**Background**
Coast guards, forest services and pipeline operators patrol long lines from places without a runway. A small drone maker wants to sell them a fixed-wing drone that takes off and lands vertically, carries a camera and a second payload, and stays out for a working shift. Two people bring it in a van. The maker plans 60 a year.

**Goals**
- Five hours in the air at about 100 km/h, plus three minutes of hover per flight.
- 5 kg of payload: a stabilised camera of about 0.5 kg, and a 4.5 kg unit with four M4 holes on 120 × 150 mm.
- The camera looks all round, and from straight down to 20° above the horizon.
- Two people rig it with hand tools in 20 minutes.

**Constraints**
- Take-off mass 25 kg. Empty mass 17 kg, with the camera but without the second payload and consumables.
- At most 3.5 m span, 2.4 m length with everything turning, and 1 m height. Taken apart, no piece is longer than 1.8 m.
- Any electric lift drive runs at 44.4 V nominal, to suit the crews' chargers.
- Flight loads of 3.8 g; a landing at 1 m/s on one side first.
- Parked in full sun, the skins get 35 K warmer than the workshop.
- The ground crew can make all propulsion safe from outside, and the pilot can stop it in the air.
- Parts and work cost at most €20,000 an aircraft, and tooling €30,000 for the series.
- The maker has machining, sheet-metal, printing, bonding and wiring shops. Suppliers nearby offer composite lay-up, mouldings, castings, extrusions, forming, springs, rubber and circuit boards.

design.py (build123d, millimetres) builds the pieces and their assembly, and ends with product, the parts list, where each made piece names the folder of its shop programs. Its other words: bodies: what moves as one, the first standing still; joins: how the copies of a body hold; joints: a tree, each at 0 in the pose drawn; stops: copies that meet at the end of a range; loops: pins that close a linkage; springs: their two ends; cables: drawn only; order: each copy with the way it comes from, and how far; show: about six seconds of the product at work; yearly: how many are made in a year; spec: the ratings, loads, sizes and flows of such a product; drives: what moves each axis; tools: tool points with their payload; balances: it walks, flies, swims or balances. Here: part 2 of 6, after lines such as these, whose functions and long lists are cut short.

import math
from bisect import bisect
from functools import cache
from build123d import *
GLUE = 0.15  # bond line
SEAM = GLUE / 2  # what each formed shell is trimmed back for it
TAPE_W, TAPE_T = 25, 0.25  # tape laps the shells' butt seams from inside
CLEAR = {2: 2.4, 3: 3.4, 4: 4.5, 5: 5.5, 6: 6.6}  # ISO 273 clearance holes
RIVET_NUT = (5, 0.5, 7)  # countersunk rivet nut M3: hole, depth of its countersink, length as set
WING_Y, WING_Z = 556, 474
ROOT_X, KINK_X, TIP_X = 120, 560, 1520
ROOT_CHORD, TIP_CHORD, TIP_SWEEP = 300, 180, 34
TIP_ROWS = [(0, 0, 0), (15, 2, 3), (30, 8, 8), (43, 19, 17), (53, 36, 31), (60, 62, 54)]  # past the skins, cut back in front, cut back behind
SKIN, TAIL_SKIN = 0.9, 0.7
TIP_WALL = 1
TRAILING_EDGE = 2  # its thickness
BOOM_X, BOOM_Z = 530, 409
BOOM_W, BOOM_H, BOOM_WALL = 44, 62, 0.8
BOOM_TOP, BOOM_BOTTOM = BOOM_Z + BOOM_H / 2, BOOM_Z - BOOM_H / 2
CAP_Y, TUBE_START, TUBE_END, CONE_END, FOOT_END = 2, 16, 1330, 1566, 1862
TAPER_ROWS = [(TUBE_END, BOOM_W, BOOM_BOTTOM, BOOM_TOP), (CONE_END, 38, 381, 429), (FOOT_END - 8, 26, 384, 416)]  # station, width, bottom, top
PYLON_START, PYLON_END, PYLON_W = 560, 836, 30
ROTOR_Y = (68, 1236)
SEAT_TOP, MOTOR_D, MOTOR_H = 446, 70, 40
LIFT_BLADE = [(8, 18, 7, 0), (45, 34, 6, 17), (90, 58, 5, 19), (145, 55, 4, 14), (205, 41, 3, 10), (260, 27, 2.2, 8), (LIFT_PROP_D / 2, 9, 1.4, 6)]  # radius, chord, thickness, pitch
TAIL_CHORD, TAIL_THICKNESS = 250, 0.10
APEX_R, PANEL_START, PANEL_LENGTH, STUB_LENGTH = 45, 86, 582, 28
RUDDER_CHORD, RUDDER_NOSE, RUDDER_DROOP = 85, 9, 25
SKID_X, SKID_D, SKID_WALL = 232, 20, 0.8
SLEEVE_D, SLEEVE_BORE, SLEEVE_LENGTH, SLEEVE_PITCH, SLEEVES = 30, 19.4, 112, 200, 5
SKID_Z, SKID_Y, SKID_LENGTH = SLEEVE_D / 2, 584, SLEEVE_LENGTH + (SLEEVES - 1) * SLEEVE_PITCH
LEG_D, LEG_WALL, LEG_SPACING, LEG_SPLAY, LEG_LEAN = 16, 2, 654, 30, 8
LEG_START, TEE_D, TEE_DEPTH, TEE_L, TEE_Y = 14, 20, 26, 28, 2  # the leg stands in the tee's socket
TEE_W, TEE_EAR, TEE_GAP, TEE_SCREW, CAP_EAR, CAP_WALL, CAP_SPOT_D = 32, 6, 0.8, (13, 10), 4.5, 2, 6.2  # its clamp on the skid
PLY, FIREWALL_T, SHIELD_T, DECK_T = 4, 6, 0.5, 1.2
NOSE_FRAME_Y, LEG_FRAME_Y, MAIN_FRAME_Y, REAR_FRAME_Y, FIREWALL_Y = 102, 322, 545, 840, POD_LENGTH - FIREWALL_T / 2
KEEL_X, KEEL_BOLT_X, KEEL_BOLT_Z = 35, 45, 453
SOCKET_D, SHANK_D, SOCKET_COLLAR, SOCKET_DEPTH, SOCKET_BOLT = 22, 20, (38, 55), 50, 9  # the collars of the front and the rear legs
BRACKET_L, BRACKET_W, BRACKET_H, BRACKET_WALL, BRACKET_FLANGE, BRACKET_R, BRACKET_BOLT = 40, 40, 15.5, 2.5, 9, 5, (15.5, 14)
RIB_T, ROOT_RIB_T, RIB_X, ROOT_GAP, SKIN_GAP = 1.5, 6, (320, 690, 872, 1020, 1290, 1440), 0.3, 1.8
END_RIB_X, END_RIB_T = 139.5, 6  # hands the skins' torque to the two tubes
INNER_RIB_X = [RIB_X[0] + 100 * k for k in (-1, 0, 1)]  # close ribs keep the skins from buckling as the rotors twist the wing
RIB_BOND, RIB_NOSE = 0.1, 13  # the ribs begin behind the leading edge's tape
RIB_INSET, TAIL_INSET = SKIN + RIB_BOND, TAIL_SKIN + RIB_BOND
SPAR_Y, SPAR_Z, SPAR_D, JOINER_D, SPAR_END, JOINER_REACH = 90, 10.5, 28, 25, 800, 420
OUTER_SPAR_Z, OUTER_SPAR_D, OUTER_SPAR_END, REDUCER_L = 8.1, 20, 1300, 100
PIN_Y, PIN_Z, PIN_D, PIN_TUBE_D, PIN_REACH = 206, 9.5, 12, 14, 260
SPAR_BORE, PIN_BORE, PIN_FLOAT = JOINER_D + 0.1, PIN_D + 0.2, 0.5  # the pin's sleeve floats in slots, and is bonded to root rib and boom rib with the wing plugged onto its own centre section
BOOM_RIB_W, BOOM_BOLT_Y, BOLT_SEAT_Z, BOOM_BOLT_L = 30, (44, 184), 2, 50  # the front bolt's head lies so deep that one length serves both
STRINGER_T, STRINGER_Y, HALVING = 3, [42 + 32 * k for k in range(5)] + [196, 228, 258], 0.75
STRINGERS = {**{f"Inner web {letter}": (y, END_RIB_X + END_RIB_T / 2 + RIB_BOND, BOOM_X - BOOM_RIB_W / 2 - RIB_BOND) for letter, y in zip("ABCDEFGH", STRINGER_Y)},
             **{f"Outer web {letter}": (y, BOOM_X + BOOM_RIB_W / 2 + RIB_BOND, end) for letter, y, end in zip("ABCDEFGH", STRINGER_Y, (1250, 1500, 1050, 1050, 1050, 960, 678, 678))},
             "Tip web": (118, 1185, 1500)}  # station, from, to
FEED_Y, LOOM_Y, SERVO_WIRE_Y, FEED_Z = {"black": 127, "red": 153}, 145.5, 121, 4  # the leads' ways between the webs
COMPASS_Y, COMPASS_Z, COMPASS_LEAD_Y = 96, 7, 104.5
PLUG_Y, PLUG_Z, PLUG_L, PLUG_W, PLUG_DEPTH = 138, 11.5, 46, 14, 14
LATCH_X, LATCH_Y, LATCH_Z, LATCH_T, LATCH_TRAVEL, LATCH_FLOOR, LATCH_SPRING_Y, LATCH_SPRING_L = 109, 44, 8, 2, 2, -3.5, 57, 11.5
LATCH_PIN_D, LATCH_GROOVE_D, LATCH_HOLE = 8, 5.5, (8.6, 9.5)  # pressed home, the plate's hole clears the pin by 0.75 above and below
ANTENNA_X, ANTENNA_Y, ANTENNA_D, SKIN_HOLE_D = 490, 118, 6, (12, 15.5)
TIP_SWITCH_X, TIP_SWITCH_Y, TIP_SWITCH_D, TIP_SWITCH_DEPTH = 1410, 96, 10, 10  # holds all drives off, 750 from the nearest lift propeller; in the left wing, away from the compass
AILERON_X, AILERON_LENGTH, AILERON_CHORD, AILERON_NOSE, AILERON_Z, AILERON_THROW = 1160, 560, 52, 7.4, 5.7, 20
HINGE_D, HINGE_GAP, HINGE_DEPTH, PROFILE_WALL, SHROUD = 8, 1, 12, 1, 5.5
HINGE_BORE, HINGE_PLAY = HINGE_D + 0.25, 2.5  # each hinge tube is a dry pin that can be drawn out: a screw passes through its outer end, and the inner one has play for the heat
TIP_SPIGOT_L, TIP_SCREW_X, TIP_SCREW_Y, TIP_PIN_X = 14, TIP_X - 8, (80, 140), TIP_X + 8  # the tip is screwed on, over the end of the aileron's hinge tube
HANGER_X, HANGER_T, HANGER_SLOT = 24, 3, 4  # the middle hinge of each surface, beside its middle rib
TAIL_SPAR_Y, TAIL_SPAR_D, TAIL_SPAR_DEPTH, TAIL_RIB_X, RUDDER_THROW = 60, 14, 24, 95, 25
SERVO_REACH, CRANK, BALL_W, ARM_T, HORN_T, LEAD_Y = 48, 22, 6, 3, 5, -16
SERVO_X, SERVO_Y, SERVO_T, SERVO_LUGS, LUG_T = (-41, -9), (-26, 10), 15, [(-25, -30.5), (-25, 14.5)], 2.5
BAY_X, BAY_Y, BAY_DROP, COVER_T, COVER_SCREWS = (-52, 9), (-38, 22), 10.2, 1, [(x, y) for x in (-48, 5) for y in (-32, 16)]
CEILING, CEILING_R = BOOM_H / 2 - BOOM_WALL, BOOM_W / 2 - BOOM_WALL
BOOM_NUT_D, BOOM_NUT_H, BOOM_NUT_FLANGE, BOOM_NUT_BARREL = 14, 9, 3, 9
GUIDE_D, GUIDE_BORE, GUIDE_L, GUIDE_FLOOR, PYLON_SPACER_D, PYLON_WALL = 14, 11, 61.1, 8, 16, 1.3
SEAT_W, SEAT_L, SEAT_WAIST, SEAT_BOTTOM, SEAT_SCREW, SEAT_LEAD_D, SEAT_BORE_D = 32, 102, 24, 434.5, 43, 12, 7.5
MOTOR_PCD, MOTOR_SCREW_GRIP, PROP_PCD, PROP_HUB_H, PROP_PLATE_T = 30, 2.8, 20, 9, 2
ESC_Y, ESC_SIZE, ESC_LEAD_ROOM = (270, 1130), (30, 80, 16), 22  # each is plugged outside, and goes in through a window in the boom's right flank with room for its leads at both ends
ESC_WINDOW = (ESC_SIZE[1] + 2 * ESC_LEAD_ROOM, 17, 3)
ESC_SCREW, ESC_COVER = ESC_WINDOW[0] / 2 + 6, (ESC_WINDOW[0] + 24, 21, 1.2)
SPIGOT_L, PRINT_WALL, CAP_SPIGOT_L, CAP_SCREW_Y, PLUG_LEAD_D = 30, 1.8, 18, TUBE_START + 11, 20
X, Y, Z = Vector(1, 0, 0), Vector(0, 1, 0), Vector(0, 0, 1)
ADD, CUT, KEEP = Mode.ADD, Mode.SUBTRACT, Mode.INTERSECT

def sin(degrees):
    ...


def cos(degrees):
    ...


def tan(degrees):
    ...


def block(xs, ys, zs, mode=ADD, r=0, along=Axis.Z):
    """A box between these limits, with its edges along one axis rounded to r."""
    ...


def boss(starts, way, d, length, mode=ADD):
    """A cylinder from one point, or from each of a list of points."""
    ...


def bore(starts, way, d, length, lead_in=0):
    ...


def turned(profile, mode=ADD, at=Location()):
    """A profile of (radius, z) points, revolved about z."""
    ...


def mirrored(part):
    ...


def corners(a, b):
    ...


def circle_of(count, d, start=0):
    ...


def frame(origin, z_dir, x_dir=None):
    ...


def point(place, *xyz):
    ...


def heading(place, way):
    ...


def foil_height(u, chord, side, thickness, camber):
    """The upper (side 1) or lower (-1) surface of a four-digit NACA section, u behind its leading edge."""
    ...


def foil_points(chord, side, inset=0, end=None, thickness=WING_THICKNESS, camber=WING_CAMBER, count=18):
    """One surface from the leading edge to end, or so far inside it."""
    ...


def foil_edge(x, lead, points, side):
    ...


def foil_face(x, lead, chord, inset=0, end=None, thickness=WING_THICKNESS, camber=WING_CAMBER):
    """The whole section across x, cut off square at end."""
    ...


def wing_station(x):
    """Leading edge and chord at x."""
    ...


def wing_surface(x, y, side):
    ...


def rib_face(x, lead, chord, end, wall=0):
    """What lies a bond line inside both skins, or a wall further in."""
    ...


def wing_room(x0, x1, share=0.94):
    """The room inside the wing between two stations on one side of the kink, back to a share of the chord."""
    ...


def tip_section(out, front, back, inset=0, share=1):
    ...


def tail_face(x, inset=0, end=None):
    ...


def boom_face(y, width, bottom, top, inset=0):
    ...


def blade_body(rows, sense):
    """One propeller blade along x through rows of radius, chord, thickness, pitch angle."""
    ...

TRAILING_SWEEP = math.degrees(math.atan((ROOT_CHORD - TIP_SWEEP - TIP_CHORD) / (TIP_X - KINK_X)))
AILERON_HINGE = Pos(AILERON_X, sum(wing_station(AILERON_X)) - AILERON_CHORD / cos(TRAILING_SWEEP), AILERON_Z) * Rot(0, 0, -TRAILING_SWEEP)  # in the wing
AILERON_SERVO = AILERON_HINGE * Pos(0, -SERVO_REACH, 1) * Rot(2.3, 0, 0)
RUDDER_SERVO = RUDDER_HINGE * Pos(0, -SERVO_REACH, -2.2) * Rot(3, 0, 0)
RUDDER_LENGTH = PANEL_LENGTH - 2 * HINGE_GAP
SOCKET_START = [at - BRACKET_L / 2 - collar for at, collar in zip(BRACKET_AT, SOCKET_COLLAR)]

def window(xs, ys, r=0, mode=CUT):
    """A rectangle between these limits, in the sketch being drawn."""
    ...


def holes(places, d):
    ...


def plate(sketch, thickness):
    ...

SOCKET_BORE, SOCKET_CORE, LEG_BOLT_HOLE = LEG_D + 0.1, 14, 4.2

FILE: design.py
def socket_profile(end):
    """The outside from the mouth on, and the inside from the mouth on."""
    collar, length = SOCKET_COLLAR[end], SOCKET_COLLAR[end] + BRACKET_L
    return ([(SOCKET_D / 2 - 1, 0), (SOCKET_D / 2, 1), (SOCKET_D / 2, collar), (SHANK_D / 2 + 0.6, collar), (SHANK_D / 2, collar + 0.6), (SHANK_D / 2, length - 1), (SHANK_D / 2 - 1, length)],
            [(SOCKET_BORE / 2 + 0.5, 0), (SOCKET_BORE / 2, 0.5), (SOCKET_BORE / 2, SOCKET_DEPTH), (SOCKET_CORE / 2, SOCKET_DEPTH), (SOCKET_CORE / 2, length)])


def leg_socket(end):
    """Goes in through the shell, and is bonded into its bracket up to the collar."""
    outside, inside = socket_profile(end)
    with BuildPart() as socket:
        turned(outside + inside[::-1])
        bore((0, -SOCKET_D, SOCKET_BOLT), Y, LEG_BOLT_HOLE, 2 * SOCKET_D)
    return socket.part


def make_leg_socket():
    return leg_socket(0)


def make_long_leg_socket():
    return leg_socket(1)


def tube(d, bore_d, length):
    with BuildPart() as part:
        with BuildSketch():
            Circle(d / 2)
            Circle(bore_d / 2, mode=CUT)
        extrude(amount=length)
    return part.part


def sliding_tube(d, bore_d, length, nose=0, mouth=0):
    """Both ends are chamfered outside by nose, or the first one inside by mouth."""
    with BuildPart() as part:
        add(tube(d, bore_d, length))
        if nose:
            chamfer(part.edges().filter_by(GeomType.CIRCLE).group_by(SortBy.RADIUS)[-1], nose)
        bore((0, 0, 0), Z, bore_d, length, mouth)
    return part.part


def leg(end):
    with BuildPart() as part:
        add(tube(LEG_D, LEG_D - 2 * LEG_WALL, SOCKET_START[end] + SOCKET_DEPTH - LEG_START))
        bore((0, -LEG_D, SOCKET_START[end] + SOCKET_BOLT - LEG_START), Y, LEG_BOLT_HOLE, 2 * LEG_D)
    return part.part


def make_front_leg():
    return leg(0)


def make_rear_leg():
    return leg(1)


TEE_SCREWS = [(x, TEE_Y + y) for x, y in corners(*TEE_SCREW)]


def tee_section():
    """Across the skid, before the socket is cut round."""
    half = [(TEE_W / 2, TEE_GAP / 2), (TEE_W / 2, TEE_EAR), (TEE_D / 2 + 0.5, TEE_EAR + 7), (TEE_D / 2 + 0.5, LEG_START + TEE_DEPTH + 2)]
    with BuildSketch() as section:
        Polygon(*half, *((-x, z) for x, z in half[::-1]), align=None)
        fillet(section.vertices().group_by(Axis.Y)[2], 6)
        Circle(SKID_D / 2, mode=CUT)
    return section.sketch


def make_skid_tee():
    """The leg is bonded into its socket; four screws draw the cap up and clamp the skid, which has no hole."""
    lean = Rot(-LEG_LEAN, 0, 0)
    shoulder = lean * Pos(0, 0, LEG_START)
    with BuildPart() as tee:
        extrude(Plane.XZ.offset(-TEE_Y) * tee_section(), TEE_L / 2, both=True)
        split(bisect_by=Plane(shoulder), keep=Keep.BOTTOM)
        boss(shoulder.position, heading(lean, Z), TEE_D, TEE_DEPTH)
        bore(point(shoulder, 0, 0, TEE_DEPTH), heading(lean, -Z), SOCKET_BORE, TEE_DEPTH, 0.4)
        bore([(x, y, 0) for x, y in TEE_SCREWS], Z, 3, LEG_START)
    return tee.part


def cap_section():
    radius = SKID_D / 2 + CAP_WALL
    flank = math.degrees(math.atan2(CAP_EAR, TEE_W / 2) + math.acos(radius / math.hypot(CAP_EAR, TEE_W / 2)))  # where the ear's slope runs into the ring
    x, z = radius * cos(flank), -radius * sin(flank)
    with BuildSketch() as section:
        with BuildLine():
            Polyline((x, z), (TEE_W / 2, -CAP_EAR), (TEE_W / 2, -TEE_GAP / 2), (-TEE_W / 2, -TEE_GAP / 2), (-TEE_W / 2, -CAP_EAR), (-x, z))
            ThreePointArc((-x, z), (0, -radius), (x, z))
        make_face()
        Circle(SKID_D / 2, mode=CUT)
    return section.sketch


def make_tee_cap():
    with BuildPart() as cap:
        extrude(Plane.XZ * cap_section(), TEE_L / 2, both=True)
        bore([(x, y, 0) for x, y in corners(*TEE_SCREW)], -Z, CLEAR[3], SKID_D)
        bore([(x, y, -CAP_EAR) for x, y in corners(*TEE_SCREW)], -Z, CAP_SPOT_D, SKID_D)
    return cap.part


def make_skid():
    with BuildPart() as skid:
        add(Rot(90, 0, 0) * Pos(0, 0, -SKID_LENGTH / 2) * tube(SKID_D, SKID_D - 2 * SKID_WALL, SKID_LENGTH))
    return skid.part


def make_skid_sleeve():
    return tube(SLEEVE_D, SLEEVE_BORE, SLEEVE_LENGTH)


def make_skid_plug():
    """End plug for 20 x 0.8 tube."""
    with BuildPart() as plug:
        turned([(0, 2), (SKID_D / 2 - 1, 2), (SKID_D / 2, 1), (SKID_D / 2, 0), (SKID_D / 2 - SKID_WALL - 0.1, 0), (SKID_D / 2 - SKID_WALL - 0.1, -11), (7.5, -12), (6, -12), (6, -1), (0, -1)])
    return plug.part


# ======================================================================== Wing
def plug_pocket(at):
    add(at * Solid.make_box(PLUG_L + 0.3, PLUG_W + 0.3, PLUG_DEPTH + 0.1, Plane((-PLUG_L / 2 - 0.15, -PLUG_W / 2 - 0.15, -PLUG_DEPTH - 0.1))), mode=CUT)


@cache
def make_wing_root_left():
    """Half of the wing's centre section: it carries joiner, incidence pin, latch and socket, and its keel bolts to two frames."""
    fore, aft = MAIN_FRAME_Y + PLY / 2 - WING_Y, REAR_FRAME_Y - PLY / 2 - WING_Y
    bolt_z = KEEL_BOLT_Z - WING_Z
    with BuildPart() as room:
        extrude(foil_face(0, 0, ROOT_CHORD, 1.2, 0.94 * ROOT_CHORD), ROOT_X - 2, dir=X)
        for y, z, d in ((SPAR_Y, SPAR_Z, JOINER_D), (PIN_Y, PIN_Z, PIN_D)):
            bore((0, y, z), X, d + 3.6, ROOT_X)
            block((0, ROOT_X), (y - 1, y + 1), (-20, 40), CUT)
        block((LATCH_X - 11, ROOT_X), (LATCH_Y - 11, LATCH_Y + 23), (-20, 40), CUT)
        block((ROOT_X - 10, ROOT_X), (PLUG_Y - PLUG_L / 2 - 3, PLUG_Y + PLUG_L / 2 + 3), (-20, 40), CUT)
    with BuildPart() as root:
        extrude(foil_face(SEAM / 2, 0, ROOT_CHORD), ROOT_X - SEAM / 2, dir=X)
        with BuildSketch(Plane.YZ.offset(KEEL_X)):
            Polygon((fore, bolt_z - 9), (30, bolt_z - 9), (70, -16), (aft - 70, -16), (aft - 30, bolt_z - 9), (aft, bolt_z - 9), (aft, 0), (SPAR_Y, 0), (10, 0), (fore, bolt_z + 12), align=None)
        extrude(amount=1.5, both=True)
        for y, way in ((fore, 1), (aft, -1)):
            block((KEEL_X, KEEL_BOLT_X + 8), (y, y + way * 5), (bolt_z - 9, bolt_z + 10))
            bore((KEEL_BOLT_X, y, bolt_z), way * Y, CLEAR[4], 5)
        add(room.part, mode=CUT)
        for ys in ((20, 70), (108, 192), (220, 260)):
            block((4 - KEEL_X, KEEL_X - 4), ys, (-20, 1), CUT, 8)
        for y, z, d in ((SPAR_Y, SPAR_Z, JOINER_D), (PIN_Y, PIN_Z, PIN_D)):
            bore((ROOT_X, y, z), -X, d + 0.15, ROOT_X, 0.6)
        bore((ROOT_X, LATCH_Y, LATCH_Z), -X, LATCH_PIN_D + 0.3, 23, 0.6)
        block((LATCH_X - LATCH_T / 2 - 0.2, LATCH_X + LATCH_T / 2 + 0.2), (LATCH_Y - 8.25, LATCH_Y + 20.25), (LATCH_FLOOR, 40), CUT)
        bore((LATCH_X, LATCH_SPRING_Y, LATCH_FLOOR), Z, 5.2, 40)
        bore((ROOT_X, LATCH_SPRING_Y, LATCH_Z + 6), -X, 2.15, 17)
        plug_pocket(frame((ROOT_X, PLUG_Y, PLUG_Z), X, Y))
    return root.part


def make_wing_root_right():
    return mirrored(make_wing_root_left())


def make_latch_plate():
    """Pushed up by its spring into the pin's groove; its tab is the release button."""
    with BuildSketch() as outline:
        window((LATCH_Y - 8, LATCH_Y + 20), (LATCH_FLOOR + LATCH_TRAVEL, 20), 1, ADD)
        window((LATCH_Y - 8, LATCH_Y + 8), (16, 27), 2, ADD)
        with Locations((LATCH_Y, LATCH_Z + (LATCH_HOLE[1] - LATCH_GROOVE_D) / 2)):
            SlotOverall(LATCH_HOLE[1], LATCH_HOLE[0], rotation=90, mode=CUT)
        window((LATCH_SPRING_Y - 2.6, LATCH_SPRING_Y + 2.6), (LATCH_FLOOR, LATCH_FLOOR + LATCH_SPRING_L))
        with Locations((LATCH_SPRING_Y, LATCH_Z + 7.1)):
            SlotOverall(5.2, 2.4, rotation=90, mode=CUT)
    return plate(outline, LATCH_T)


LATCH_GROOVE = ROOT_X + ROOT_GAP - LATCH_X
LATCH_PIN_PROFILE = [(0, -14), (2, -14), (2.5, -13.5), (2.5, -1.5), (1.9, -1.5), (1.9, 0), (LATCH_PIN_D / 2, 0), (LATCH_PIN_D / 2, LATCH_GROOVE - 1.2), (LATCH_GROOVE_D / 2, LATCH_GROOVE - 1.2),
                     (LATCH_GROOVE_D / 2, LATCH_GROOVE + 1.2), (LATCH_PIN_D / 2, LATCH_GROOVE + 1.2), (LATCH_PIN_D / 2, LATCH_GROOVE + 3), (1.5, LATCH_GROOVE + 9), (0, LATCH_GROOVE + 9)]


def make_latch_pin():
    with BuildPart() as pin:
        turned(LATCH_PIN_PROFILE)
    return pin.part


LATCH_SPRING_D, LATCH_WIRE, LATCH_SPRING_FREE = 4.6, 0.6, 15


def make_latch_spring():
    return tube(LATCH_SPRING_D, LATCH_SPRING_D - 2 * LATCH_WIRE, LATCH_SPRING_L)


def skin_section(x, lead, chord, side, skin, end=None, **foil):
    outer, inner = (foil_edge(x, lead, foil_points(chord, side, inset, end, **foil), side) for inset in (0, skin))
    return Wire([outer, Edge.make_line(outer @ 1, inner @ 1), inner, Edge.make_line(inner @ 0, outer @ 0)])


def tape_section(x, lead, chord, inside, **foil):
    """Round the inside of a leading edge."""
    edges = [[(edge := foil_edge(x, lead, foil_points(chord, side, inset, **foil), side)).trim(0, TAPE_W / 2 / edge.length) for inset in (inside, inside + TAPE_T)] for side in (1, -1)]
    return Wire([each for outer, inner in edges for each in (outer, Edge.make_line(outer @ 1, inner @ 1), inner)])


@cache
def make_wing_tape():
    return Solid.make_loft([tape_section(x, *wing_station(x), RIB_INSET + 0.03) for x in (ROOT_X + ROOT_RIB_T + SKIN_GAP + 1, KINK_X, TIP_X - TIP_SPIGOT_L - 1)], True)


def bay_opening(at, play, zs):
    with BuildPart() as prism:
        block((BAY_X[0] - play, BAY_X[1] + play), (BAY_Y[0] - play, BAY_Y[1] + play), zs, r=4 + play)
    return at * prism.part


def on_wing(x, y, side, off=0):
    """A place on the upper or the lower skin, with its z out of it."""
    slope = wing_surface(x, y + 0.5, side) - wing_surface(x, y - 0.5, side)
    return frame((x, y, wing_surface(x, y, side) + side * off), (0, -side * slope, side))


NOTCH_HALF, NOTCH_R = AILERON_LENGTH / 2 + HINGE_GAP, 2
TIP_SCREWS = [on_wing(TIP_SCREW_X, y, -1, 0.02) for y in TIP_SCREW_Y]
AILERON_PIN = (HINGE_PLAY - NOTCH_HALF - HINGE_DEPTH, NOTCH_HALF + HINGE_DEPTH / 2, round((TIP_PIN_X - AILERON_X) / cos(TRAILING_SWEEP)) + 0.5)  # along the hinge: its inner end, its screw and its outer end
AILERON_PIN_AT = point(AILERON_HINGE, AILERON_PIN[1], 0, 0)
AILERON_PIN_SCREW = frame((AILERON_PIN_AT.X, AILERON_PIN_AT.Y, wing_surface(AILERON_PIN_AT.X, AILERON_PIN_AT.Y, -1) - 0.1), -Z)
SKIN_SCREWS = [(TIP_SCREW_X, y) for y in TIP_SCREW_Y] + [(AILERON_PIN_AT.X, AILERON_PIN_AT.Y)]


@cache
def wing_skin(side):
    with BuildPart() as skin:
        add(Solid.make_loft([skin_section(x, *wing_station(x), side, SKIN) for x in (ROOT_X + SKIN_GAP, KINK_X, TIP_X - SEAM)], True))
        block((0, TIP_X), (-5, 50), (-SEAM, SEAM), CUT)
        with BuildSketch(Plane(AILERON_HINGE).offset(-20)):
            window((-NOTCH_HALF, NOTCH_HALF), (-SHROUD, 80), NOTCH_R, ADD)
        extrude(amount=40, mode=CUT)
        if side > 0:
            bore((BOOM_X, BOOM_BOLT_Y[0], 0), Z, SKIN_HOLE_D[0], 40)
        else:
            bore([(BOOM_X, y, 0) for y in BOOM_BOLT_Y], -Z, SKIN_HOLE_D[1], 20)
            block((BOOM_X - PLUG_W / 2 - 1, BOOM_X + PLUG_W / 2 + 1), (PLUG_Y - PLUG_L / 2 - 1, PLUG_Y + PLUG_L / 2 + 1), (0, -20), CUT, 2.5)
            add(bay_opening(AILERON_SERVO, 0.4, (-15, -5)), mode=CUT)
            bore([(x, y, 0) for x, y in SKIN_SCREWS], -Z, CLEAR[2], 20)
    return skin.part


def make_upper_skin_left():
    with BuildPart() as skin:
        add(wing_skin(1))
        bore((ANTENNA_X, ANTENNA_Y, 0), Z, ANTENNA_D, 40)
        bore((TIP_SWITCH_X, TIP_SWITCH_Y, 0), Z, TIP_SWITCH_D, 40)
    return skin.part


def make_upper_skin_right():
    return mirrored(wing_skin(1))


def make_lower_skin_left():
    return wing_skin(-1)


def make_lower_skin_right():
    return mirrored(wing_skin(-1))


WEB_Y = -AILERON_NOSE - 2 - RIB_T / 2  # the rear spar's middle, from the hinge


def web_station(x, offset=0):
    """How far aft the rear spar lies at x, or a line so far behind it."""
    start = point(AILERON_HINGE, 0, WEB_Y + offset, 0)
    return start.Y - (x - start.X) * tan(TRAILING_SWEEP)


def wing_inside(x, y):
    """Bottom and top of a web at y."""
    near = [(y + way * STRINGER_T / 2 + RIB_INSET * sin(a), RIB_INSET * cos(a)) for way in (1, -1) for a in range(-40, 41, 10)]
    return [side * min(side * wing_surface(x, u, side) - drop for u, drop in near) for side in (-1, 1)]


def halving(x, y):
    """The height at which a web's slot meets a rib's."""
    low, high = wing_inside(x, y)
    return low + HALVING * (high - low)


def make_stringer(name):
    """Its sketch's x and y are the wing's x and z."""
    y, start, end = STRINGERS[name]
    stations = [start, end] if end < KINK_X else [start] * (start < KINK_X) + [max(start, KINK_X) + (end - max(start, KINK_X)) * k / 8 for k in range(9)]
    with BuildSketch() as outline:
        Polygon(*((x, wing_inside(x, y)[0]) for x in stations), *((x, wing_inside(x, y)[1]) for x in stations[::-1]), align=None)
        for x in (x for x in (*INNER_RIB_X, *RIB_X[1:]) if start < x < end):
            window((x - RIB_T / 2 - 0.05, x + RIB_T / 2 + 0.05), (-20, halving(x, y) + 0.1))
    return plate(outline, STRINGER_T)

def rib_sketch(x, thickness=RIB_T):
    lead, chord = wing_station(x + thickness / 2)
    end = web_station(x + thickness / 2, -RIB_T / 2) - lead - 0.05 if x > KINK_X else 0.9 * chord
    with BuildSketch() as outline:
        add(Plane.YZ.to_local_coords(rib_face(0, lead, chord, end)))
        if x < OUTER_SPAR_END:
            holes([(SPAR_Y, SPAR_Z if x < SPAR_END else OUTER_SPAR_Z)], (SPAR_D if x < SPAR_END else OUTER_SPAR_D) + 0.2)
        if x < KINK_X:
            with Locations((PIN_Y, PIN_Z)):
                SlotOverall(PIN_TUBE_D + 0.2 + 2 * PIN_FLOAT, PIN_TUBE_D + 0.2, mode=CUT)
        if x == RIB_X[4]:
            holes([(COMPASS_LEAD_Y + 1, COMPASS_Z)], 4)
        if thickness == RIB_T:
            window((0, lead + RIB_NOSE), (-20, 40))
            webs = sorted(y for y, start, stop in STRINGERS.values() if start < x < stop)
            for y in webs:
                window((y - STRINGER_T / 2 - 0.05, y + STRINGER_T / 2 + 0.05), (halving(x, y) - 0.1, 40))
            for y0, y1 in zip(webs, webs[1:] + [lead + end]):
                low, high = (side * min(side * wing_surface(x, y, side) - 5 for y in (y0 + 8, y1 - 8)) for side in (-1, 1))
                if y1 - y0 > 22 and high - low > 7.2 and not y0 < SPAR_Y < y1 and not (x < KINK_X and y0 < PIN_Y < y1):
                    window((y0 + 5, y1 - 5), (low, high), 3.5)
    return outline


def make_root_rib():
    with BuildSketch() as outline:
        add(rib_sketch(ROOT_X, ROOT_RIB_T).sketch)
        holes([(LATCH_Y, LATCH_Z)], 5.2)
        window((PLUG_Y - PLUG_L / 2 - 0.15, PLUG_Y + PLUG_L / 2 + 0.15), (PLUG_Z - PLUG_W / 2 - 0.15, PLUG_Z + PLUG_W / 2 + 0.15))
    return plate(outline, ROOT_RIB_T)


def make_end_rib():
    """Closes the skins beside the root rib, and slides on spar and pin sleeve."""
    with BuildSketch() as outline:
        add(rib_sketch(END_RIB_X, END_RIB_T).sketch)
        window((0, RIB_NOSE), (-20, 40))
        window((22, 66), (2, 13), 5)
        window((PLUG_Y - PLUG_L / 2, PLUG_Y + PLUG_L / 2 - 2), (PLUG_Z - 4, PLUG_Z + 6), 3)  # the leads
    return plate(outline, END_RIB_T)


def make_wing_rib(number):
    return plate(rib_sketch(RIB_X[number - 1]), RIB_T)


REAR_SPAR = AILERON_HINGE * Pos(0, WEB_Y, -AILERON_Z) * Rot(90, 0, 0)


def make_rear_spar():
    ends = [(x - AILERON_X) / cos(TRAILING_SWEEP) for x in (RIB_X[1] - 8, TIP_X - TIP_SPIGOT_L - 3)]
    stations = [ends[0] + (ends[1] - ends[0]) * k / 4 for k in range(5)]
    edge = lambda side: [(s, wing_surface((p := point(REAR_SPAR, s, 0, -RIB_T / 2)).X, p.Y, side) - side * RIB_INSET) for s in stations]
    with BuildSketch() as outline:
        Polygon(*edge(-1), *edge(1)[::-1], align=None)
    return plate(outline, RIB_T)


def make_spar_reducer():
    """A crescent that seats the outer spar on the bottom of the inner one."""
    with BuildPart() as reducer:
        boss((0, 0, 0), Z, JOINER_D - 0.1, REDUCER_L)
        chamfer(reducer.edges(), 0.5)
        bore((0, OUTER_SPAR_Z - SPAR_Z, REDUCER_L), -Z, OUTER_SPAR_D + 0.2, REDUCER_L)
        block((-JOINER_D, JOINER_D), (-JOINER_D, -5), (0, REDUCER_L), CUT)
    return reducer.part


BUSH_D, BUSH_FLANGE_D, BUSH_FLANGE_T, BUSH_Z = 15, 20, 3, ((-9.5, 19), (-9.5, 21.5))  # bottom and top of the front and the rear hard point
BOOM_SOCKET_Z, TWIN_WEB_X = -6.5, 10.5


def make_boom_rib():
    """Ties both spars to the boom's two bolts; twin webs carry the rear bolt's 500 N past the plug at 17 MPa. The same piece serves both wings."""
    half = BOOM_RIB_W / 2
    with BuildPart() as pockets:
        extrude(rib_face(-half, 0, ROOT_CHORD, 0.85 * ROOT_CHORD, 1.6), BOOM_RIB_W, dir=X)
        block((-1.5, 1.5), (0, ROOT_CHORD), (-20, 40), CUT)
        for y, z, d in ((SPAR_Y, SPAR_Z, SPAR_D), (PIN_Y, PIN_Z, PIN_TUBE_D)):
            block((-half, half), (y - d / 2 - 2.5, y + d / 2 + 2.5), (-20, 40), CUT)
        bore([(0, y, -20) for y in BOOM_BOLT_Y], Z, BUSH_FLANGE_D + 4, 60)
        block((-TWIN_WEB_X, TWIN_WEB_X), (SPAR_Y, BOOM_BOLT_Y[1]), (-20, 40), CUT)
    with BuildPart() as rib:
        extrude(rib_face(-half, 0, ROOT_CHORD, 0.88 * ROOT_CHORD), BOOM_RIB_W, dir=X)
        add(pockets.part, mode=CUT)
        block((-half, half), (0, RIB_NOSE), (-20, 40), CUT)
        bore((-half, SPAR_Y, SPAR_Z), X, SPAR_D + 0.2, BOOM_RIB_W, 0.5)
        with BuildSketch(Plane.YZ):
            with Locations((PIN_Y, PIN_Z)):
                SlotOverall(PIN_TUBE_D + 0.2 + 2 * PIN_FLOAT, PIN_TUBE_D + 0.2)
            with Locations((FEED_Y["red"] - 3, FEED_Z)):
                SlotOverall(14, 7)
            with Locations((FEED_Y["black"], FEED_Z), (SERVO_WIRE_Y - 1, 15)):
                Circle(3.5)
        extrude(amount=half, both=True, mode=CUT)
        for y, (low, high) in zip(BOOM_BOLT_Y, BUSH_Z):
            bore((0, y, -20), Z, BUSH_D + 0.2, 60)
            bore((0, y, high - BUSH_FLANGE_T), Z, BUSH_FLANGE_D + 0.4, 20)
        plug_pocket(frame((0, PLUG_Y, BOOM_SOCKET_Z + ROOT_GAP), -Z, Y))
        block((-PLUG_W / 2 - 0.15, PLUG_W / 2 + 0.15), (PLUG_Y - PLUG_L / 2 + 4, PLUG_Y + PLUG_L / 2 - 4), (0, 22), CUT, 3, Axis.X)  # the plug stops on the ledges at its ends
    return rib.part


def bush_profile(end):
    length = BUSH_Z[end][1] - BUSH_Z[end][0]
    inside = [(5.5, length), (5.5, BOLT_SEAT_Z - BUSH_Z[0][0]), (3.3, BOLT_SEAT_Z - BUSH_Z[0][0]), (3.3, 0)] if end == 0 else [(3, length), (3, 0)]
    return [(BUSH_D / 2 - 0.5, 0), (BUSH_D / 2, 0.5), (BUSH_D / 2, length - BUSH_FLANGE_T), (BUSH_FLANGE_D / 2, length - BUSH_FLANGE_T), (BUSH_FLANGE_D / 2, length), *inside]


def make_front_hard_point():
    with BuildPart() as bush:
        turned(bush_profile(0))
    return bush.part


def make_rear_hard_point():
    with BuildPart() as bush:
        turned(bush_profile(1))
    return bush.part


@cache
def hinge_block(end):
    """Closes the wing beside the aileron and carries its hinge tube: end -1 inboard, where the bore is blind, 1 outboard."""
    wide = HINGE_DEPTH + 2 * (end < 0)
    with BuildPart() as part:
        add(AILERON_HINGE * Solid.make_box(wide, 70, 40, Plane((end * (NOTCH_HALF + wide / 2) - wide / 2, WEB_Y + RIB_T / 2 + RIB_BOND, -20))))
        add(wing_room(AILERON_X + end * NOTCH_HALF - 30, AILERON_X + end * NOTCH_HALF + 30, 0.96), mode=KEEP)
        bore(point(AILERON_HINGE, end * NOTCH_HALF, 0, 0), end * heading(AILERON_HINGE, X), HINGE_BORE, HINGE_DEPTH, 0.4)
        if end > 0:
            bore(point(AILERON_HINGE, NOTCH_HALF + wide, 0, 0), heading(AILERON_HINGE, -X), HINGE_BORE, wide, 0.6)
            bore(AILERON_PIN_SCREW.position, Z, 1.7, 20)
    return part.part


def make_inner_hinge_left():
    return hinge_block(-1)


def make_outer_hinge_left():
    return hinge_block(1)


def make_inner_hinge_right():
    return mirrored(hinge_block(-1))


def make_outer_hinge_right():
    return mirrored(hinge_block(1))


def hinge_tube(start, screw_at, end):
    """Along x between two stations, with the hole for its screw."""
    with BuildPart() as part:
        add(frame((start, 0, 0), X) * sliding_tube(HINGE_D, HINGE_D - 2, end - start, 0.5))
        bore((screw_at, 0, -HINGE_D), Z, CLEAR[2], 2 * HINGE_D)
    return part.part


@cache
def make_wing_tip_left():
    """Two screws from below hold its spigot."""
    lead, chord = wing_station(TIP_X)
    with BuildPart() as room:
        spigot = [tip_section(out, 0, 0, RIB_INSET + 1.4, 0.8) for out in (-TIP_SPIGOT_L - 1, 1.5)]
        add(Solid.make_loft(spigot + [tip_section(*row, TIP_WALL, 0.9) for row in [(5, 0.5, 0.5), *TIP_ROWS[1:4]]], True))
        for at in TIP_SCREWS:
            bore(at.position, heading(at, -Z), 6, 7.5)
    with BuildPart() as tip:
        add(Solid.make_loft([tip_section(*row) for row in TIP_ROWS]))
        extrude(rib_face(TIP_X, lead, chord, 0.88 * chord, GLUE - RIB_BOND), TIP_SPIGOT_L, dir=-X)
        add(room.part, mode=CUT)
        for at in TIP_SCREWS:
            bore(at.position, heading(at, -Z), 1.7, 8)
    return tip.part


def make_wing_tip_right():
    return mirrored(make_wing_tip_left())


def make_wing_plug():
    """Blind-mating plug with two 150 A poles, ten signal pins and a coaxial one; its face is at z = 0."""
    with BuildPart() as plug:
        block((-PLUG_L / 2, PLUG_L / 2), (-PLUG_W / 2, PLUG_W / 2), (0, -PLUG_DEPTH))
        with BuildSketch():
            Trapezoid(PLUG_L - 6, PLUG_W - 5, 80)
        extrude(amount=9)
        chamfer(plug.edges().group_by(Axis.Z)[-1], 0.8)
    return plug.part


def make_wing_socket():
    with BuildPart() as socket:
        block((-PLUG_L / 2, PLUG_L / 2), (-PLUG_W / 2, PLUG_W / 2), (0, -PLUG_DEPTH))
        with BuildSketch():
            Trapezoid(PLUG_L - 5.4, PLUG_W - 4.5, 80)
        extrude(amount=-10, mode=CUT)
    return socket.part


def make_stub_antenna():
    with BuildPart() as antenna:
        turned([(0, -5), (2.8, -5), (2.8, 0), (5.5, 0), (5.5, 1), (2.5, 3), (2, 13), (1, 14), (0, 14)])
    return antenna.part


def make_tip_switch():
    """Its bezel, whose underside is at z = 0, is bonded to the upper skin."""
    r = TIP_SWITCH_D / 2 - 0.4
    with BuildPart() as switch:
        turned([(0, -TIP_SWITCH_DEPTH), (r, -TIP_SWITCH_DEPTH), (r, 0), (7.5, 0), (7.5, 1.5), (3, 1.5), (3, 5), (1.5, 5), (1.5, 12), (0, 12)])
    return switch.part


# ======================================================================== Control surfaces and their linkages
def surface_face(chord, nose, inset=0):
    """A round nose on the hinge and straight flanks to the trailing edge, or the void so far inside."""
    flank = math.degrees(math.asin((nose - TRAILING_EDGE / 2) / chord))
    r = nose - inset
    end = (r - 0.6 * cos(flank)) / sin(flank) if inset else chord
    with BuildSketch() as section:
        with BuildLine():
            arc = ThreePointArc((r * sin(flank), r * cos(flank)), (-r, 0), (r * sin(flank), -r * cos(flank)))
            tail = (r - end * sin(flank)) / cos(flank)
            Polyline(arc @ 1, (end, -tail), (end, tail), arc @ 0)
        make_face()
    return section.sketch.face()


def surface(chord, nose, length):
    with BuildPart() as profile:
        with BuildSketch(Plane.YZ):
            add(surface_face(chord, nose))
            add(surface_face(chord, nose, PROFILE_WALL), mode=CUT)
        extrude(amount=length / 2, both=True)
        block((HANGER_X - HANGER_SLOT / 2, HANGER_X + HANGER_SLOT / 2), (-nose - 1, 0), (-nose - 1, nose + 1), CUT)
    return profile.part


def make_aileron():
    return surface(AILERON_CHORD, AILERON_NOSE, AILERON_LENGTH)


def make_ruddervator():
    return surface(RUDDER_CHORD, RUDDER_NOSE, RUDDER_LENGTH)


SURFACE_RIB_T = 6


def surface_rib(chord, nose):
    """Bonded into the profile on the bench; it runs dry on the hinge tube."""
    with BuildPart() as rib:
        with BuildSketch(Plane.YZ):
            add(surface_face(chord, nose, PROFILE_WALL + 0.12))
        extrude(amount=SURFACE_RIB_T / 2, both=True)
        for side in (1, -1):
            bore((side * SURFACE_RIB_T / 2, 0, 0), -side * X, HINGE_BORE, SURFACE_RIB_T, 0.4)
    return rib.part


def make_aileron_rib():
    return surface_rib(AILERON_CHORD, AILERON_NOSE)


def make_ruddervator_rib():
    return surface_rib(RUDDER_CHORD, RUDDER_NOSE)


def hanger(nose):
    """Bonded to the rear spar, it carries the middle of the hinge tube through a slot in the surface's nose."""
    spar = -nose - 1.95
    with BuildPart() as part:
        with BuildSketch(Plane.YZ):
            Circle(HINGE_D / 2 + 1.7)
            window((spar, 0), (-3, 3), 0, ADD)
        extrude(amount=HANGER_T / 2, both=True)
        block((-10, 10), (spar, spar + 1.2), (-5.5, 5.5))
        for side in (1, -1):
            bore((side * HANGER_T / 2, 0, 0), -side * X, HINGE_BORE, HANGER_T, 0.3)
    return part.part


def make_aileron_hanger():
    return hanger(AILERON_NOSE)


def make_ruddervator_hanger():
    return hanger(RUDDER_NOSE)


def horn(chord, nose):
    flank = math.degrees(math.asin((nose - TRAILING_EDGE / 2) / chord))
    under = Rot(flank, 0, 0) * Pos(0, 0, -nose - 0.05)
    foot = [tuple(point(under, 0, y, -1))[1:] for y in (7, 30)]
    with BuildPart() as part:
        with BuildSketch(Plane.YZ):
            Polygon((-2.5, 2.2 - CRANK), (2, -2.8 - CRANK), foot[1], foot[0], align=None)
            with Locations((0, -CRANK)):
                Circle(3.6)
                Circle(1.1, mode=CUT)
        extrude(amount=HORN_T / 2, both=True)
        add(under * Solid.make_box(18, 30, 1.5, Plane((-9, 5, -1.5))))
    return part.part


def make_aileron_horn():
    return horn(AILERON_CHORD, AILERON_NOSE)


def make_ruddervator_horn():
    return horn(RUDDER_CHORD, RUDDER_NOSE)


def servo_bay(at, room):
    """A frame between the skins, whose rim comes through the lower one to take the cover."""
    with BuildPart() as bay:
        add(bay_opening(Location(), 1, (-20, 20)))
        add(at.inverse() * room, mode=KEEP)
        add(bay_opening(Location(), 0, (-BAY_DROP, 0)))
        block((SERVO_X[0] - 3, 1), (BAY_Y[0] + 1.5, BAY_Y[1] - 1.5), (-20, LUG_T / 2), CUT, 2)
        block((SERVO_X[0] - 3, 1), (SERVO_Y[0] - 0.4, SERVO_Y[1] + 0.4), (0, 20), CUT)
        bore([(x, y, 0) for x, y in SERVO_LUGS], Z, 1.7, 7.5)
        bore([(x, y, -BAY_DROP) for x, y in COVER_SCREWS], Z, 1.7, 7)
        bore((BAY_X[0] - 3, LEAD_Y, 0), X, 6, 70)
        for xs in ((BAY_X[0] + 1.2, SERVO_X[0] - 4.2), (2.2, BAY_X[1] - 1.2)):
            block(xs, (-28, 12), (-20, 20), CUT)
        for xs in ((SERVO_X[0] - 3, SERVO_LUGS[0][0] - 6), (SERVO_LUGS[0][0] + 6, 1)):
            block(xs, (BAY_Y[0] + 1.5, BAY_Y[1] - 1.5), (0, 20), CUT)
    return bay.part


@cache
def make_wing_bay_left():
    return servo_bay(AILERON_SERVO, wing_room(AILERON_X - 80, AILERON_X + 40))


def make_wing_bay_right():
    return mirrored(make_wing_bay_left())


def make_tail_bay():
    return servo_bay(RUDDER_SERVO, Solid.extrude(tail_face(-80, TAIL_INSET, 200), (120, 0, 0)))


ARM_X_RANGE = (-BALL_W / 2 - ARM_T, -BALL_W / 2)


def make_servo_cover():
    with BuildSketch() as outline:
        window(BAY_X, BAY_Y, 4, ADD)
        window((ARM_X_RANGE[0] - 1, ARM_X_RANGE[1] + 1), (-14, 14), 1)
        holes(COVER_SCREWS, CLEAR[2])
    return plate(outline, COVER_T)


def make_servo_case():
    with BuildPart() as case:
        block(SERVO_X, SERVO_Y, (-SERVO_T / 2, SERVO_T / 2), r=1.5, along=Axis.X)
        for x, y in SERVO_LUGS:
            block((x - 5, x + 5), (y - 5, y + 3.5) if y > 0 else (y - 3.5, y + 5), (-LUG_T / 2, LUG_T / 2))
            bore((x, y, -5), Z, CLEAR[2], 10)
        bore((SERVO_X[1], 0, 0), -X, 6.06, 10)
        bore((SERVO_X[1] - 7.9, 0, 0), -X, 9, 2.2)
    return case.part


def crank_arm():
    with BuildSketch(Plane.YZ.offset(ARM_X_RANGE[0])) as outline:
        Circle(4.5)
        Polygon((-3.5, 0), (-2.8, -CRANK), (2.8, -CRANK), (3.5, 0), align=None)
        with Locations((0, -CRANK)):
            Circle(3)
            Circle(1, mode=CUT)
    return outline.sketch


def make_servo_output():
    """The 25-tooth output shaft with its clamped arm."""
    with BuildPart() as output:
        extrude(crank_arm(), ARM_T)
        boss((ARM_X_RANGE[0], 0, 0), -X, 6, 11)
        boss((SERVO_X[1] - 8, 0, 0), -X, 8.6, 2)
    return output.part


LINK_L, LINK_BALL = 17, 5.5


def make_ball_link():
    """M3 ball link; the rod screws in along y."""
    with BuildPart() as link:
        boss((-1.75, 0, 0), X, 8, 3.5)
        block((-1.5, 1.5), (0, 8), (-2, 2))
        boss((0, 6, 0), Y, 5.5, LINK_L - 6)
        Sphere(LINK_BALL / 2 + 0.03, rotation=(0, 90, 0), mode=CUT)
        bore((0, LINK_L, 0), -Y, 3, 9)
    return link.part


def make_link_ball():
    with BuildPart() as ball:
        Sphere(LINK_BALL / 2, rotation=(0, 90, 0))
        boss((-BALL_W / 2, 0, 0), X, 3.6, BALL_W)
        bore((-BALL_W, 0, 0), X, 2.1, 2 * BALL_W)
    return ball.part


# ======================================================================== Booms and lift rotors
def boom_void(y, inset=0):
    return boom_face(y, *TAPER_ROWS[0][1:], BOOM_WALL + inset)


SEAT_SCREW_Y = [y + side * SEAT_SCREW for y in ROTOR_Y for side in (-1, 1)]
WING_BOLT_Y = [WING_Y + y for y in BOOM_BOLT_Y]
ESC_SCREW_Y = [y + side * ESC_SCREW for y in ESC_Y for side in (-1, 1)]
BOOM_NUT_Y = SEAT_SCREW_Y + WING_BOLT_Y[:1]
BOOM_HOLES = [*(((0, y, BOOM_H / 2), -Z, CLEAR[6], 0) for y in BOOM_NUT_Y), *(((-BOOM_W / 2, y, 0), X, *RIVET_NUT[:2]) for y in ESC_SCREW_Y),
              *(((0, y, BOOM_H / 2), -Z, d, 0) for y, d in ((ROTOR_Y[0], SEAT_LEAD_D), (ROTOR_Y[1], SEAT_LEAD_D), (WING_Y + PLUG_Y, PLUG_LEAD_D), (WING_BOLT_Y[1], CLEAR[6]))),
              ((0, WING_BOLT_Y[1], -BOOM_H / 2), Z, GUIDE_D + 0.25, 0), ((0, CAP_SCREW_Y, -BOOM_H / 2), Z, CLEAR[4], 0)]  # start, way, diameter, countersink


def make_boom():
    """A plain oval carbon tube, which its maker cuts to length, slots and drills."""
    long, high, r = ESC_WINDOW
    with BuildPart() as boom:
        extrude(boom_face(TUBE_START, *TAPER_ROWS[0][1:]), TUBE_END - TUBE_START, dir=Y)
        extrude(boom_void(TUBE_START), TUBE_END - TUBE_START, dir=Y, mode=CUT)
        for start, way, d, countersink in BOOM_HOLES:
            mouth = [(d / 2 + countersink + 1, -1), (d / 2, countersink)] if countersink else [(d / 2, -1)]
            turned([(0, -1), *mouth, (d / 2, 8), (0, 8)], CUT, frame(start, way, Y))
        for y in ESC_Y:
            block((-BOOM_W / 2 - 1, 5 - BOOM_W / 2), (y - long / 2, y + long / 2), (-high / 2, high / 2), CUT, r, Axis.X)
    return boom.part


def make_boom_cap():
    with BuildPart() as cap:
        extrude(boom_face(CAP_Y, *TAPER_ROWS[0][1:]), TUBE_START - CAP_Y, dir=Y)
        fillet(cap.edges().group_by(Axis.Y)[0], 11)
        extrude(boom_void(TUBE_START, GLUE), CAP_SPIGOT_L, dir=Y)
        block((-8, 8), (TUBE_START, TUBE_START + CAP_SPIGOT_L), (0, BOOM_H), CUT)
        extrude(boom_face(CAP_Y + 5, *TAPER_ROWS[0][1:], BOOM_WALL + GLUE + PRINT_WALL), 30, dir=Y, mode=CUT)
        boss((0, CAP_SCREW_Y, 2.5 - BOOM_H / 2), Z, 10, 6.5)
        bore((0, CAP_SCREW_Y, -BOOM_H / 2), Z, 5, 12)
    return cap.part


def pylon_plan(wall=0):
    half, start, end = PYLON_W / 2 - wall, PYLON_START + wall, PYLON_END - 2 * wall
    with BuildSketch(Plane.XY.offset(BOOM_H / 2 - 9)) as plan:
        with BuildLine():
            Bezier((0, start), (0.8 * half, start), (half, start + 12), (half, PYLON_START + 34))
            Line((half, PYLON_START + 34), (half, PYLON_END - 80))
            Bezier((half, PYLON_END - 80), (half, PYLON_END - 45), (PYLON_W / 4 - wall, PYLON_END - 20), (1.5 - wall / 2, end))
            Line((1.5 - wall / 2, end), (0, end))
            mirror(about=Plane.YZ)
        make_face()
    return plan.sketch


def make_pylon():
    """A fairing that carries the socket; the boom's bolts clamp through the two spacers bonded into it."""
    half, high, plug_y = PYLON_W / 2, WING_Z - BOOM_TOP + 10, WING_Y + PLUG_Y
    ledge = WING_Z + BOOM_SOCKET_Z - PLUG_DEPTH - BOOM_Z
    with BuildPart() as room:
        extrude(pylon_plan(PYLON_WALL), high, dir=Z)
        bore([(0, y, 0) for y in WING_BOLT_Y], Z, PYLON_SPACER_D + 4, 80)
        for y in (*WING_BOLT_Y, plug_y - PLUG_L / 2 - 1.15, plug_y + PLUG_L / 2 + 1.15):
            block((-half, half), (y - 1, y + 1), (0, 80), CUT)
        block((-PLUG_W / 2 - 1.8, PLUG_W / 2 + 1.8), (plug_y - PLUG_L / 2 - 1, plug_y + PLUG_L / 2 + 1), (ledge - 3, 80), CUT)
    with BuildPart() as pylon:
        extrude(pylon_plan(), high, dir=Z)
        add(room.part, mode=CUT)
        extrude(boom_face(PYLON_START - 5, *TAPER_ROWS[0][1:]), 300, dir=Y, mode=CUT)
        extrude(Pos(0, WING_Y, WING_Z - BOOM_Z - 0.45) * foil_face(-PYLON_W, 0, ROOT_CHORD), 2 * PYLON_W, dir=X, mode=CUT)
        bore([(0, y, 0) for y in WING_BOLT_Y], Z, PYLON_SPACER_D + 0.2, 80)
        for zs, short in (((ledge, 80), 0), ((ledge - 4, 80), 4)):
            block((-PLUG_W / 2 - 0.15, PLUG_W / 2 + 0.15), (plug_y - PLUG_L / 2 - 0.15 + short, plug_y + PLUG_L / 2 + 0.15 - short), zs, CUT)
    return pylon.part


PYLON_SPACER_H = WING_Z + BUSH_Z[0][0] - BOOM_TOP


def make_pylon_spacer():
    """Stands on the boom's crown, which is at z = 0, and bears the wing's hard point."""
    with BuildPart() as spacer:
        add(Pos(0, 0, -2) * tube(PYLON_SPACER_D, CLEAR[6], PYLON_SPACER_H + 2))
        bore((0, -PYLON_SPACER_D, -BOOM_W / 2), Y, BOOM_W, 2 * PYLON_SPACER_D)
    return spacer.part


GUIDE_PROFILE = [(GUIDE_D / 2 - 0.5, 0), (GUIDE_D / 2, -0.5), (GUIDE_D / 2, -GUIDE_L), (GUIDE_BORE / 2, -GUIDE_L), (GUIDE_BORE / 2, -GUIDE_FLOOR), (CLEAR[6] / 2, -GUIDE_FLOOR), (CLEAR[6] / 2, 0)]
BOOM_NUT_PROFILE = [(BOOM_NUT_D / 2, 0), (BOOM_NUT_D / 2, -BOOM_NUT_FLANGE), (BOOM_NUT_BARREL / 2, -BOOM_NUT_FLANGE), (BOOM_NUT_BARREL / 2, -BOOM_NUT_H), (3, -BOOM_NUT_H), (3, 0)]


def crowned(profile):
    """A turned piece whose top, at z = 0, is rounded to lie against the boom's ceiling."""
    with BuildPart() as part:
        turned(profile)
        with BuildSketch(Plane.XZ):
            with Locations((0, -CEILING_R)):
                Circle(CEILING_R)
            window((-CEILING_R, CEILING_R), (-BOOM_H, -CEILING_R), 0, ADD)
        extrude(amount=BOOM_W, both=True, mode=KEEP)
    return part.part


def make_bolt_guide():
    """Leads the rear bolt and its key through the boom, past the wiring, and seats its head under the ceiling."""
    return crowned(GUIDE_PROFILE)


def make_boom_nut():
    """Bonded under the ceiling, so that its screw only squeezes the laminate; the crown keeps it from turning."""
    return crowned(BOOM_NUT_PROFILE)


def make_rivet_nut():
    """As set in the boom's flank, whose outside is at z = 0."""
    (hole, sunk, length), d, wall = RIVET_NUT, 3, BOOM_WALL
    r = hole / 2
    with BuildPart() as rivet:
        turned([(d / 2 + 0.3, 0.5 - sunk), (r + 0.5, 0.5 - sunk), (r, -sunk), (r, -wall), (1.35 * r, -wall), (1.35 * r, -wall - 1.2), (r, -wall - 1.2), (r, -length),
                (d / 2, -length), (d / 2, -length / 3), (d / 2 + 0.3, -length / 3)])
    return rivet.part


TAIL_PLUG = (14, 8)
JOINT_Z = sum(TAPER_ROWS[1][2:]) / 2 - BOOM_Z
LOCK_Y, LOCK_Z = CONE_END - SPIGOT_L / 2, TAPER_ROWS[1][2] - BOOM_Z


def tail_plug_hole(y):
    block((-TAIL_PLUG[0] / 2 - 0.15, TAIL_PLUG[0] / 2 + 0.15), (y - 6, y + 6), (JOINT_Z + 4 - TAIL_PLUG[1] / 2 - 0.15, JOINT_Z + 4 + TAIL_PLUG[1] / 2 + 0.15), CUT)


def make_boom_cone():
    """Tapers the boom and takes the tail's spigot."""
    (start, *wide), (end, *narrow) = TAPER_ROWS[:2]
    wall = end - SPIGOT_L - 0.5
    with BuildPart() as cone:
        loft([boom_face(start, *wide), boom_face(end, *narrow)])
        extrude(boom_void(start, GLUE), SPIGOT_L, dir=-Y)
        boss((0, LOCK_Y, LOCK_Z + 3), -Z, 11, 4)
        loft([boom_face(start - SPIGOT_L, *wide, 3.8), boom_face(start + 3, *wide, 3.8), boom_face(start + 12, *wide, 2.1), boom_face(wall - 3, *narrow, 1.3)], ruled=True, mode=CUT)
        extrude(boom_face(wall, *narrow, PRINT_WALL), SPIGOT_L + 1, dir=Y, mode=CUT)
        tail_plug_hole(wall)
        bore((0, LOCK_Y, LOCK_Z - 2), Z, CLEAR[4], 8)
    return cone.part


def make_tail_plug():
    """Keyed three-pole plug; its face is at z = 0."""
    with BuildPart() as plug:
        block((-TAIL_PLUG[0] / 2, TAIL_PLUG[0] / 2), (-TAIL_PLUG[1] / 2, TAIL_PLUG[1] / 2), (0, -8))
        with BuildSketch():
            Trapezoid(10, 4.6, 75)
        extrude(amount=6)
    return plug.part


def make_tail_socket():
    with BuildPart() as socket:
        block((-TAIL_PLUG[0] / 2, TAIL_PLUG[0] / 2), (-TAIL_PLUG[1] / 2, TAIL_PLUG[1] / 2), (0, -10))
        with BuildSketch():
            Trapezoid(10.6, 5, 75)
        extrude(amount=-6.5, mode=CUT)
    return socket.part


MOTOR_HOLES = circle_of(4, MOTOR_PCD, 45)
SEAT_H, SEAT_R, SEAT_AXIS = SEAT_TOP - SEAT_BOTTOM, 8, BOOM_TOP - BOOM_W / 2 - SEAT_TOP


def seat_plan():
    x, y, end = SEAT_W / 2 - SEAT_R, SEAT_WAIST / 2, SEAT_L / 2 - SEAT_R
    with BuildSketch() as plan:
        Polygon((x, -y), (x, y), (0, end), (-x, y), (-x, -y), (0, -end), align=None)
        offset(amount=SEAT_R)
    return plan.sketch


def make_motor_seat():
    """Its top is at z = 0; the hollow below sits on the boom."""
    with BuildPart() as seat:
        with BuildSketch():
            add(seat_plan())
            holes([(0, 0)], SEAT_LEAD_D)
            holes([(0, SEAT_SCREW), (0, -SEAT_SCREW)], CLEAR[6])
            holes(MOTOR_HOLES, CLEAR[4])
        extrude(amount=-SEAT_H)
        bore((0, -SEAT_L, SEAT_AXIS), Y, BOOM_W, 2 * SEAT_L)
        bore([(x, y, -MOTOR_SCREW_GRIP) for x, y in MOTOR_HOLES], -Z, SEAT_BORE_D, SEAT_H)
    return seat.part


def make_lift_stator():
    """Base, bearing tube and twelve wound poles."""
    with BuildPart() as stator:
        turned([(0, 0), (MOTOR_D / 2 - 3, 0), (MOTOR_D / 2 - 1, 2), (MOTOR_D / 2 - 1, 5), (20, 5), (20, 28), (9, 28), (9, 29.9), (5.03, 29.9), (5.03, 8), (6.5, 8), (6.5, 3), (0, 3)])
        with BuildSketch(Plane.XY.offset(8)):
            with PolarLocations(24, 12):
                Rectangle(11, 8)
        extrude(amount=20)
        bore([(x, y, 0) for x, y in MOTOR_HOLES], Z, 4, 9)
    return stator.part


def make_lift_rotor():
    """Bell with its magnets, shaft, retaining ring and propeller hub."""
    r = MOTOR_D / 2
    with BuildPart() as rotor:
        turned([(0, 5), (6.2, 5), (6.2, 7.9), (5, 7.9), (5, 30), (30.5, 30), (30.5, 6), (r, 6), (r, 32), (r - 3, 35.5), (16, 37), (16, MOTOR_H), (3, MOTOR_H), (3, MOTOR_H + 7), (0, MOTOR_H + 7)])
        bore([(x, y, 29) for x, y in circle_of(8, 48)], Z, 11, 10)
        bore([(x, y, MOTOR_H) for x, y in circle_of(4, PROP_PCD, 45)], -Z, 3, 9)
    return rotor.part


def propeller(rows, sense, hub_d, hub_h, pilot, pcd, hole, pushes=False):
    """Turned in its sense about z it pulls toward +z; one that pushes is fitted face about, turns the other way and thrusts toward -z."""
    blade = Pos(0, 0, hub_h / 2) * Rot(180 * pushes, 0, 0) * blade_body(rows, sense)
    with BuildPart() as prop:
        boss((0, 0, 0), Z, hub_d, hub_h)
        add([blade, Rot(0, 0, 180) * blade])
        bore((0, 0, 0), Z, pilot + 0.1, hub_h)
        bore([(x, y, 0) for x, y in circle_of(4, pcd, 45)], Z, hole, hub_h)
    return prop.part


def make_lift_propeller(sense):
    return propeller(LIFT_BLADE, sense, 32, PROP_HUB_H, 6, PROP_PCD, 3.2)


def make_propeller_plate():
    with BuildSketch() as outline:
        Circle(15)
        holes(circle_of(4, PROP_PCD, 45), CLEAR[3])
    return plate(outline, PROP_PLATE_T)


def make_speed_controller():
    """Its heat spreader, at x = 0, is bonded to the cover with heat-conducting glue."""
    deep, long, high = ESC_SIZE
    with BuildPart() as case:
        block((0, deep), (-long / 2, long / 2), (-high / 2, high / 2), r=3, along=Axis.X)
    return case.part


def make_controller_cover():
    """Closes the window, and gives the controller's heat to the rotor's wash."""
    with BuildSketch() as outline:
        RectangleRounded(*ESC_COVER[:2], 6)
        holes([(side * ESC_SCREW, 0) for side in (1, -1)], CLEAR[3])
    return plate(outline, ESC_COVER[2])


# ======================================================================== Tail
TAIL_HINGE_Y = TAIL_CHORD - RUDDER_CHORD
TAIL_WEB_Y = TAIL_HINGE_Y - RUDDER_NOSE - 2 - RIB_T / 2
TAIL_LEAD_Y = 103
SOCKET_WEBS, APEX_WEBS = (18, 14), (3, 1.5)  # on the spar's line and on the hinge's
STUB_LIP_T, STUB_LIP_Z = 2, 7  # inside each foot, a lip ties the panel root's outer skin to the boom's wall

# The spar is bonded at the apex alone: ribs and foot slide on it as the skins grow


def tail_skin(side):
    with BuildPart() as skin:
        extrude(Face(skin_section(SEAM - PANEL_LENGTH / 2, 0, TAIL_CHORD, side, TAIL_SKIN, TAIL_HINGE_Y - SHROUD, thickness=TAIL_THICKNESS, camber=0)), PANEL_LENGTH - 2 * SEAM, dir=X)
        block((-PANEL_LENGTH, PANEL_LENGTH), (-5, 50), (-SEAM, SEAM), CUT)
        if side < 0:
            add(bay_opening(RUDDER_SERVO, 0.4, (-15, -5)), mode=CUT)
    return skin.part


def make_tail_skin_outer():
    return tail_skin(1)


def make_tail_skin_inner():
    return tail_skin(-1)


def make_tail_tape():
    with BuildPart() as tape:
        extrude(Face(tape_section(1 - PANEL_LENGTH / 2, 0, TAIL_CHORD, TAIL_INSET, end=TAIL_HINGE_Y - SHROUD, thickness=TAIL_THICKNESS, camber=0)), PANEL_LENGTH - 2, dir=X)
    return tape.part


def make_tail_rib():
    with BuildSketch() as outline:
        add(Plane.YZ.to_local_coords(tail_face(0, TAIL_INSET, TAIL_WEB_Y - RIB_T / 2)))
        holes([(TAIL_SPAR_Y, 0)], TAIL_SPAR_D + 0.2)
        window((0, RIB_NOSE), (-20, 20))
        window((20, 46), (-4.5, 4.5), 4)
        window((76, 138), (-6, 6), 5.5)
    return plate(outline, RIB_T)


def make_tail_web():
    with BuildSketch() as outline:
        Rectangle(PANEL_LENGTH, 2 * (foil_height(TAIL_WEB_Y + RIB_T / 2, TAIL_CHORD, 1, TAIL_THICKNESS, 0) - TAIL_INSET))
    return plate(outline, RIB_T)


def tail_rooms(x, webs=SOCKET_WEBS):
    """The hollows of a printed tail piece, in front of, between and behind its two webs."""
    spar, hinge = (each / 2 for each in webs)
    rooms = [(0, TAIL_SPAR_Y - spar), (TAIL_SPAR_Y + spar, TAIL_HINGE_Y - hinge), (TAIL_HINGE_Y + hinge, 232)]
    return [(tail_face(x, 1.2, 232) & Solid.make_box(2, b - a, 40, Plane((x - 1, a, -20)))).face() for a, b in rooms]


def tail_sockets(at, way, spar_play, hinge_depth):
    """Bores for spar, hinge tube and servo lead in an end that faces a panel; way leads into the piece."""
    bore(point(at, 0, TAIL_SPAR_Y, 0), way, TAIL_SPAR_D + 0.2, TAIL_SPAR_DEPTH + spar_play, 0.6)
    bore(point(at, 0, TAIL_HINGE_Y, 0), way, HINGE_BORE, hinge_depth, 0.5)
    for y, d in ((30, 10), (TAIL_LEAD_Y, 14), (TAIL_HINGE_Y + 18, 7)):
        bore(point(at, 0, y, 0), way, d, 4)
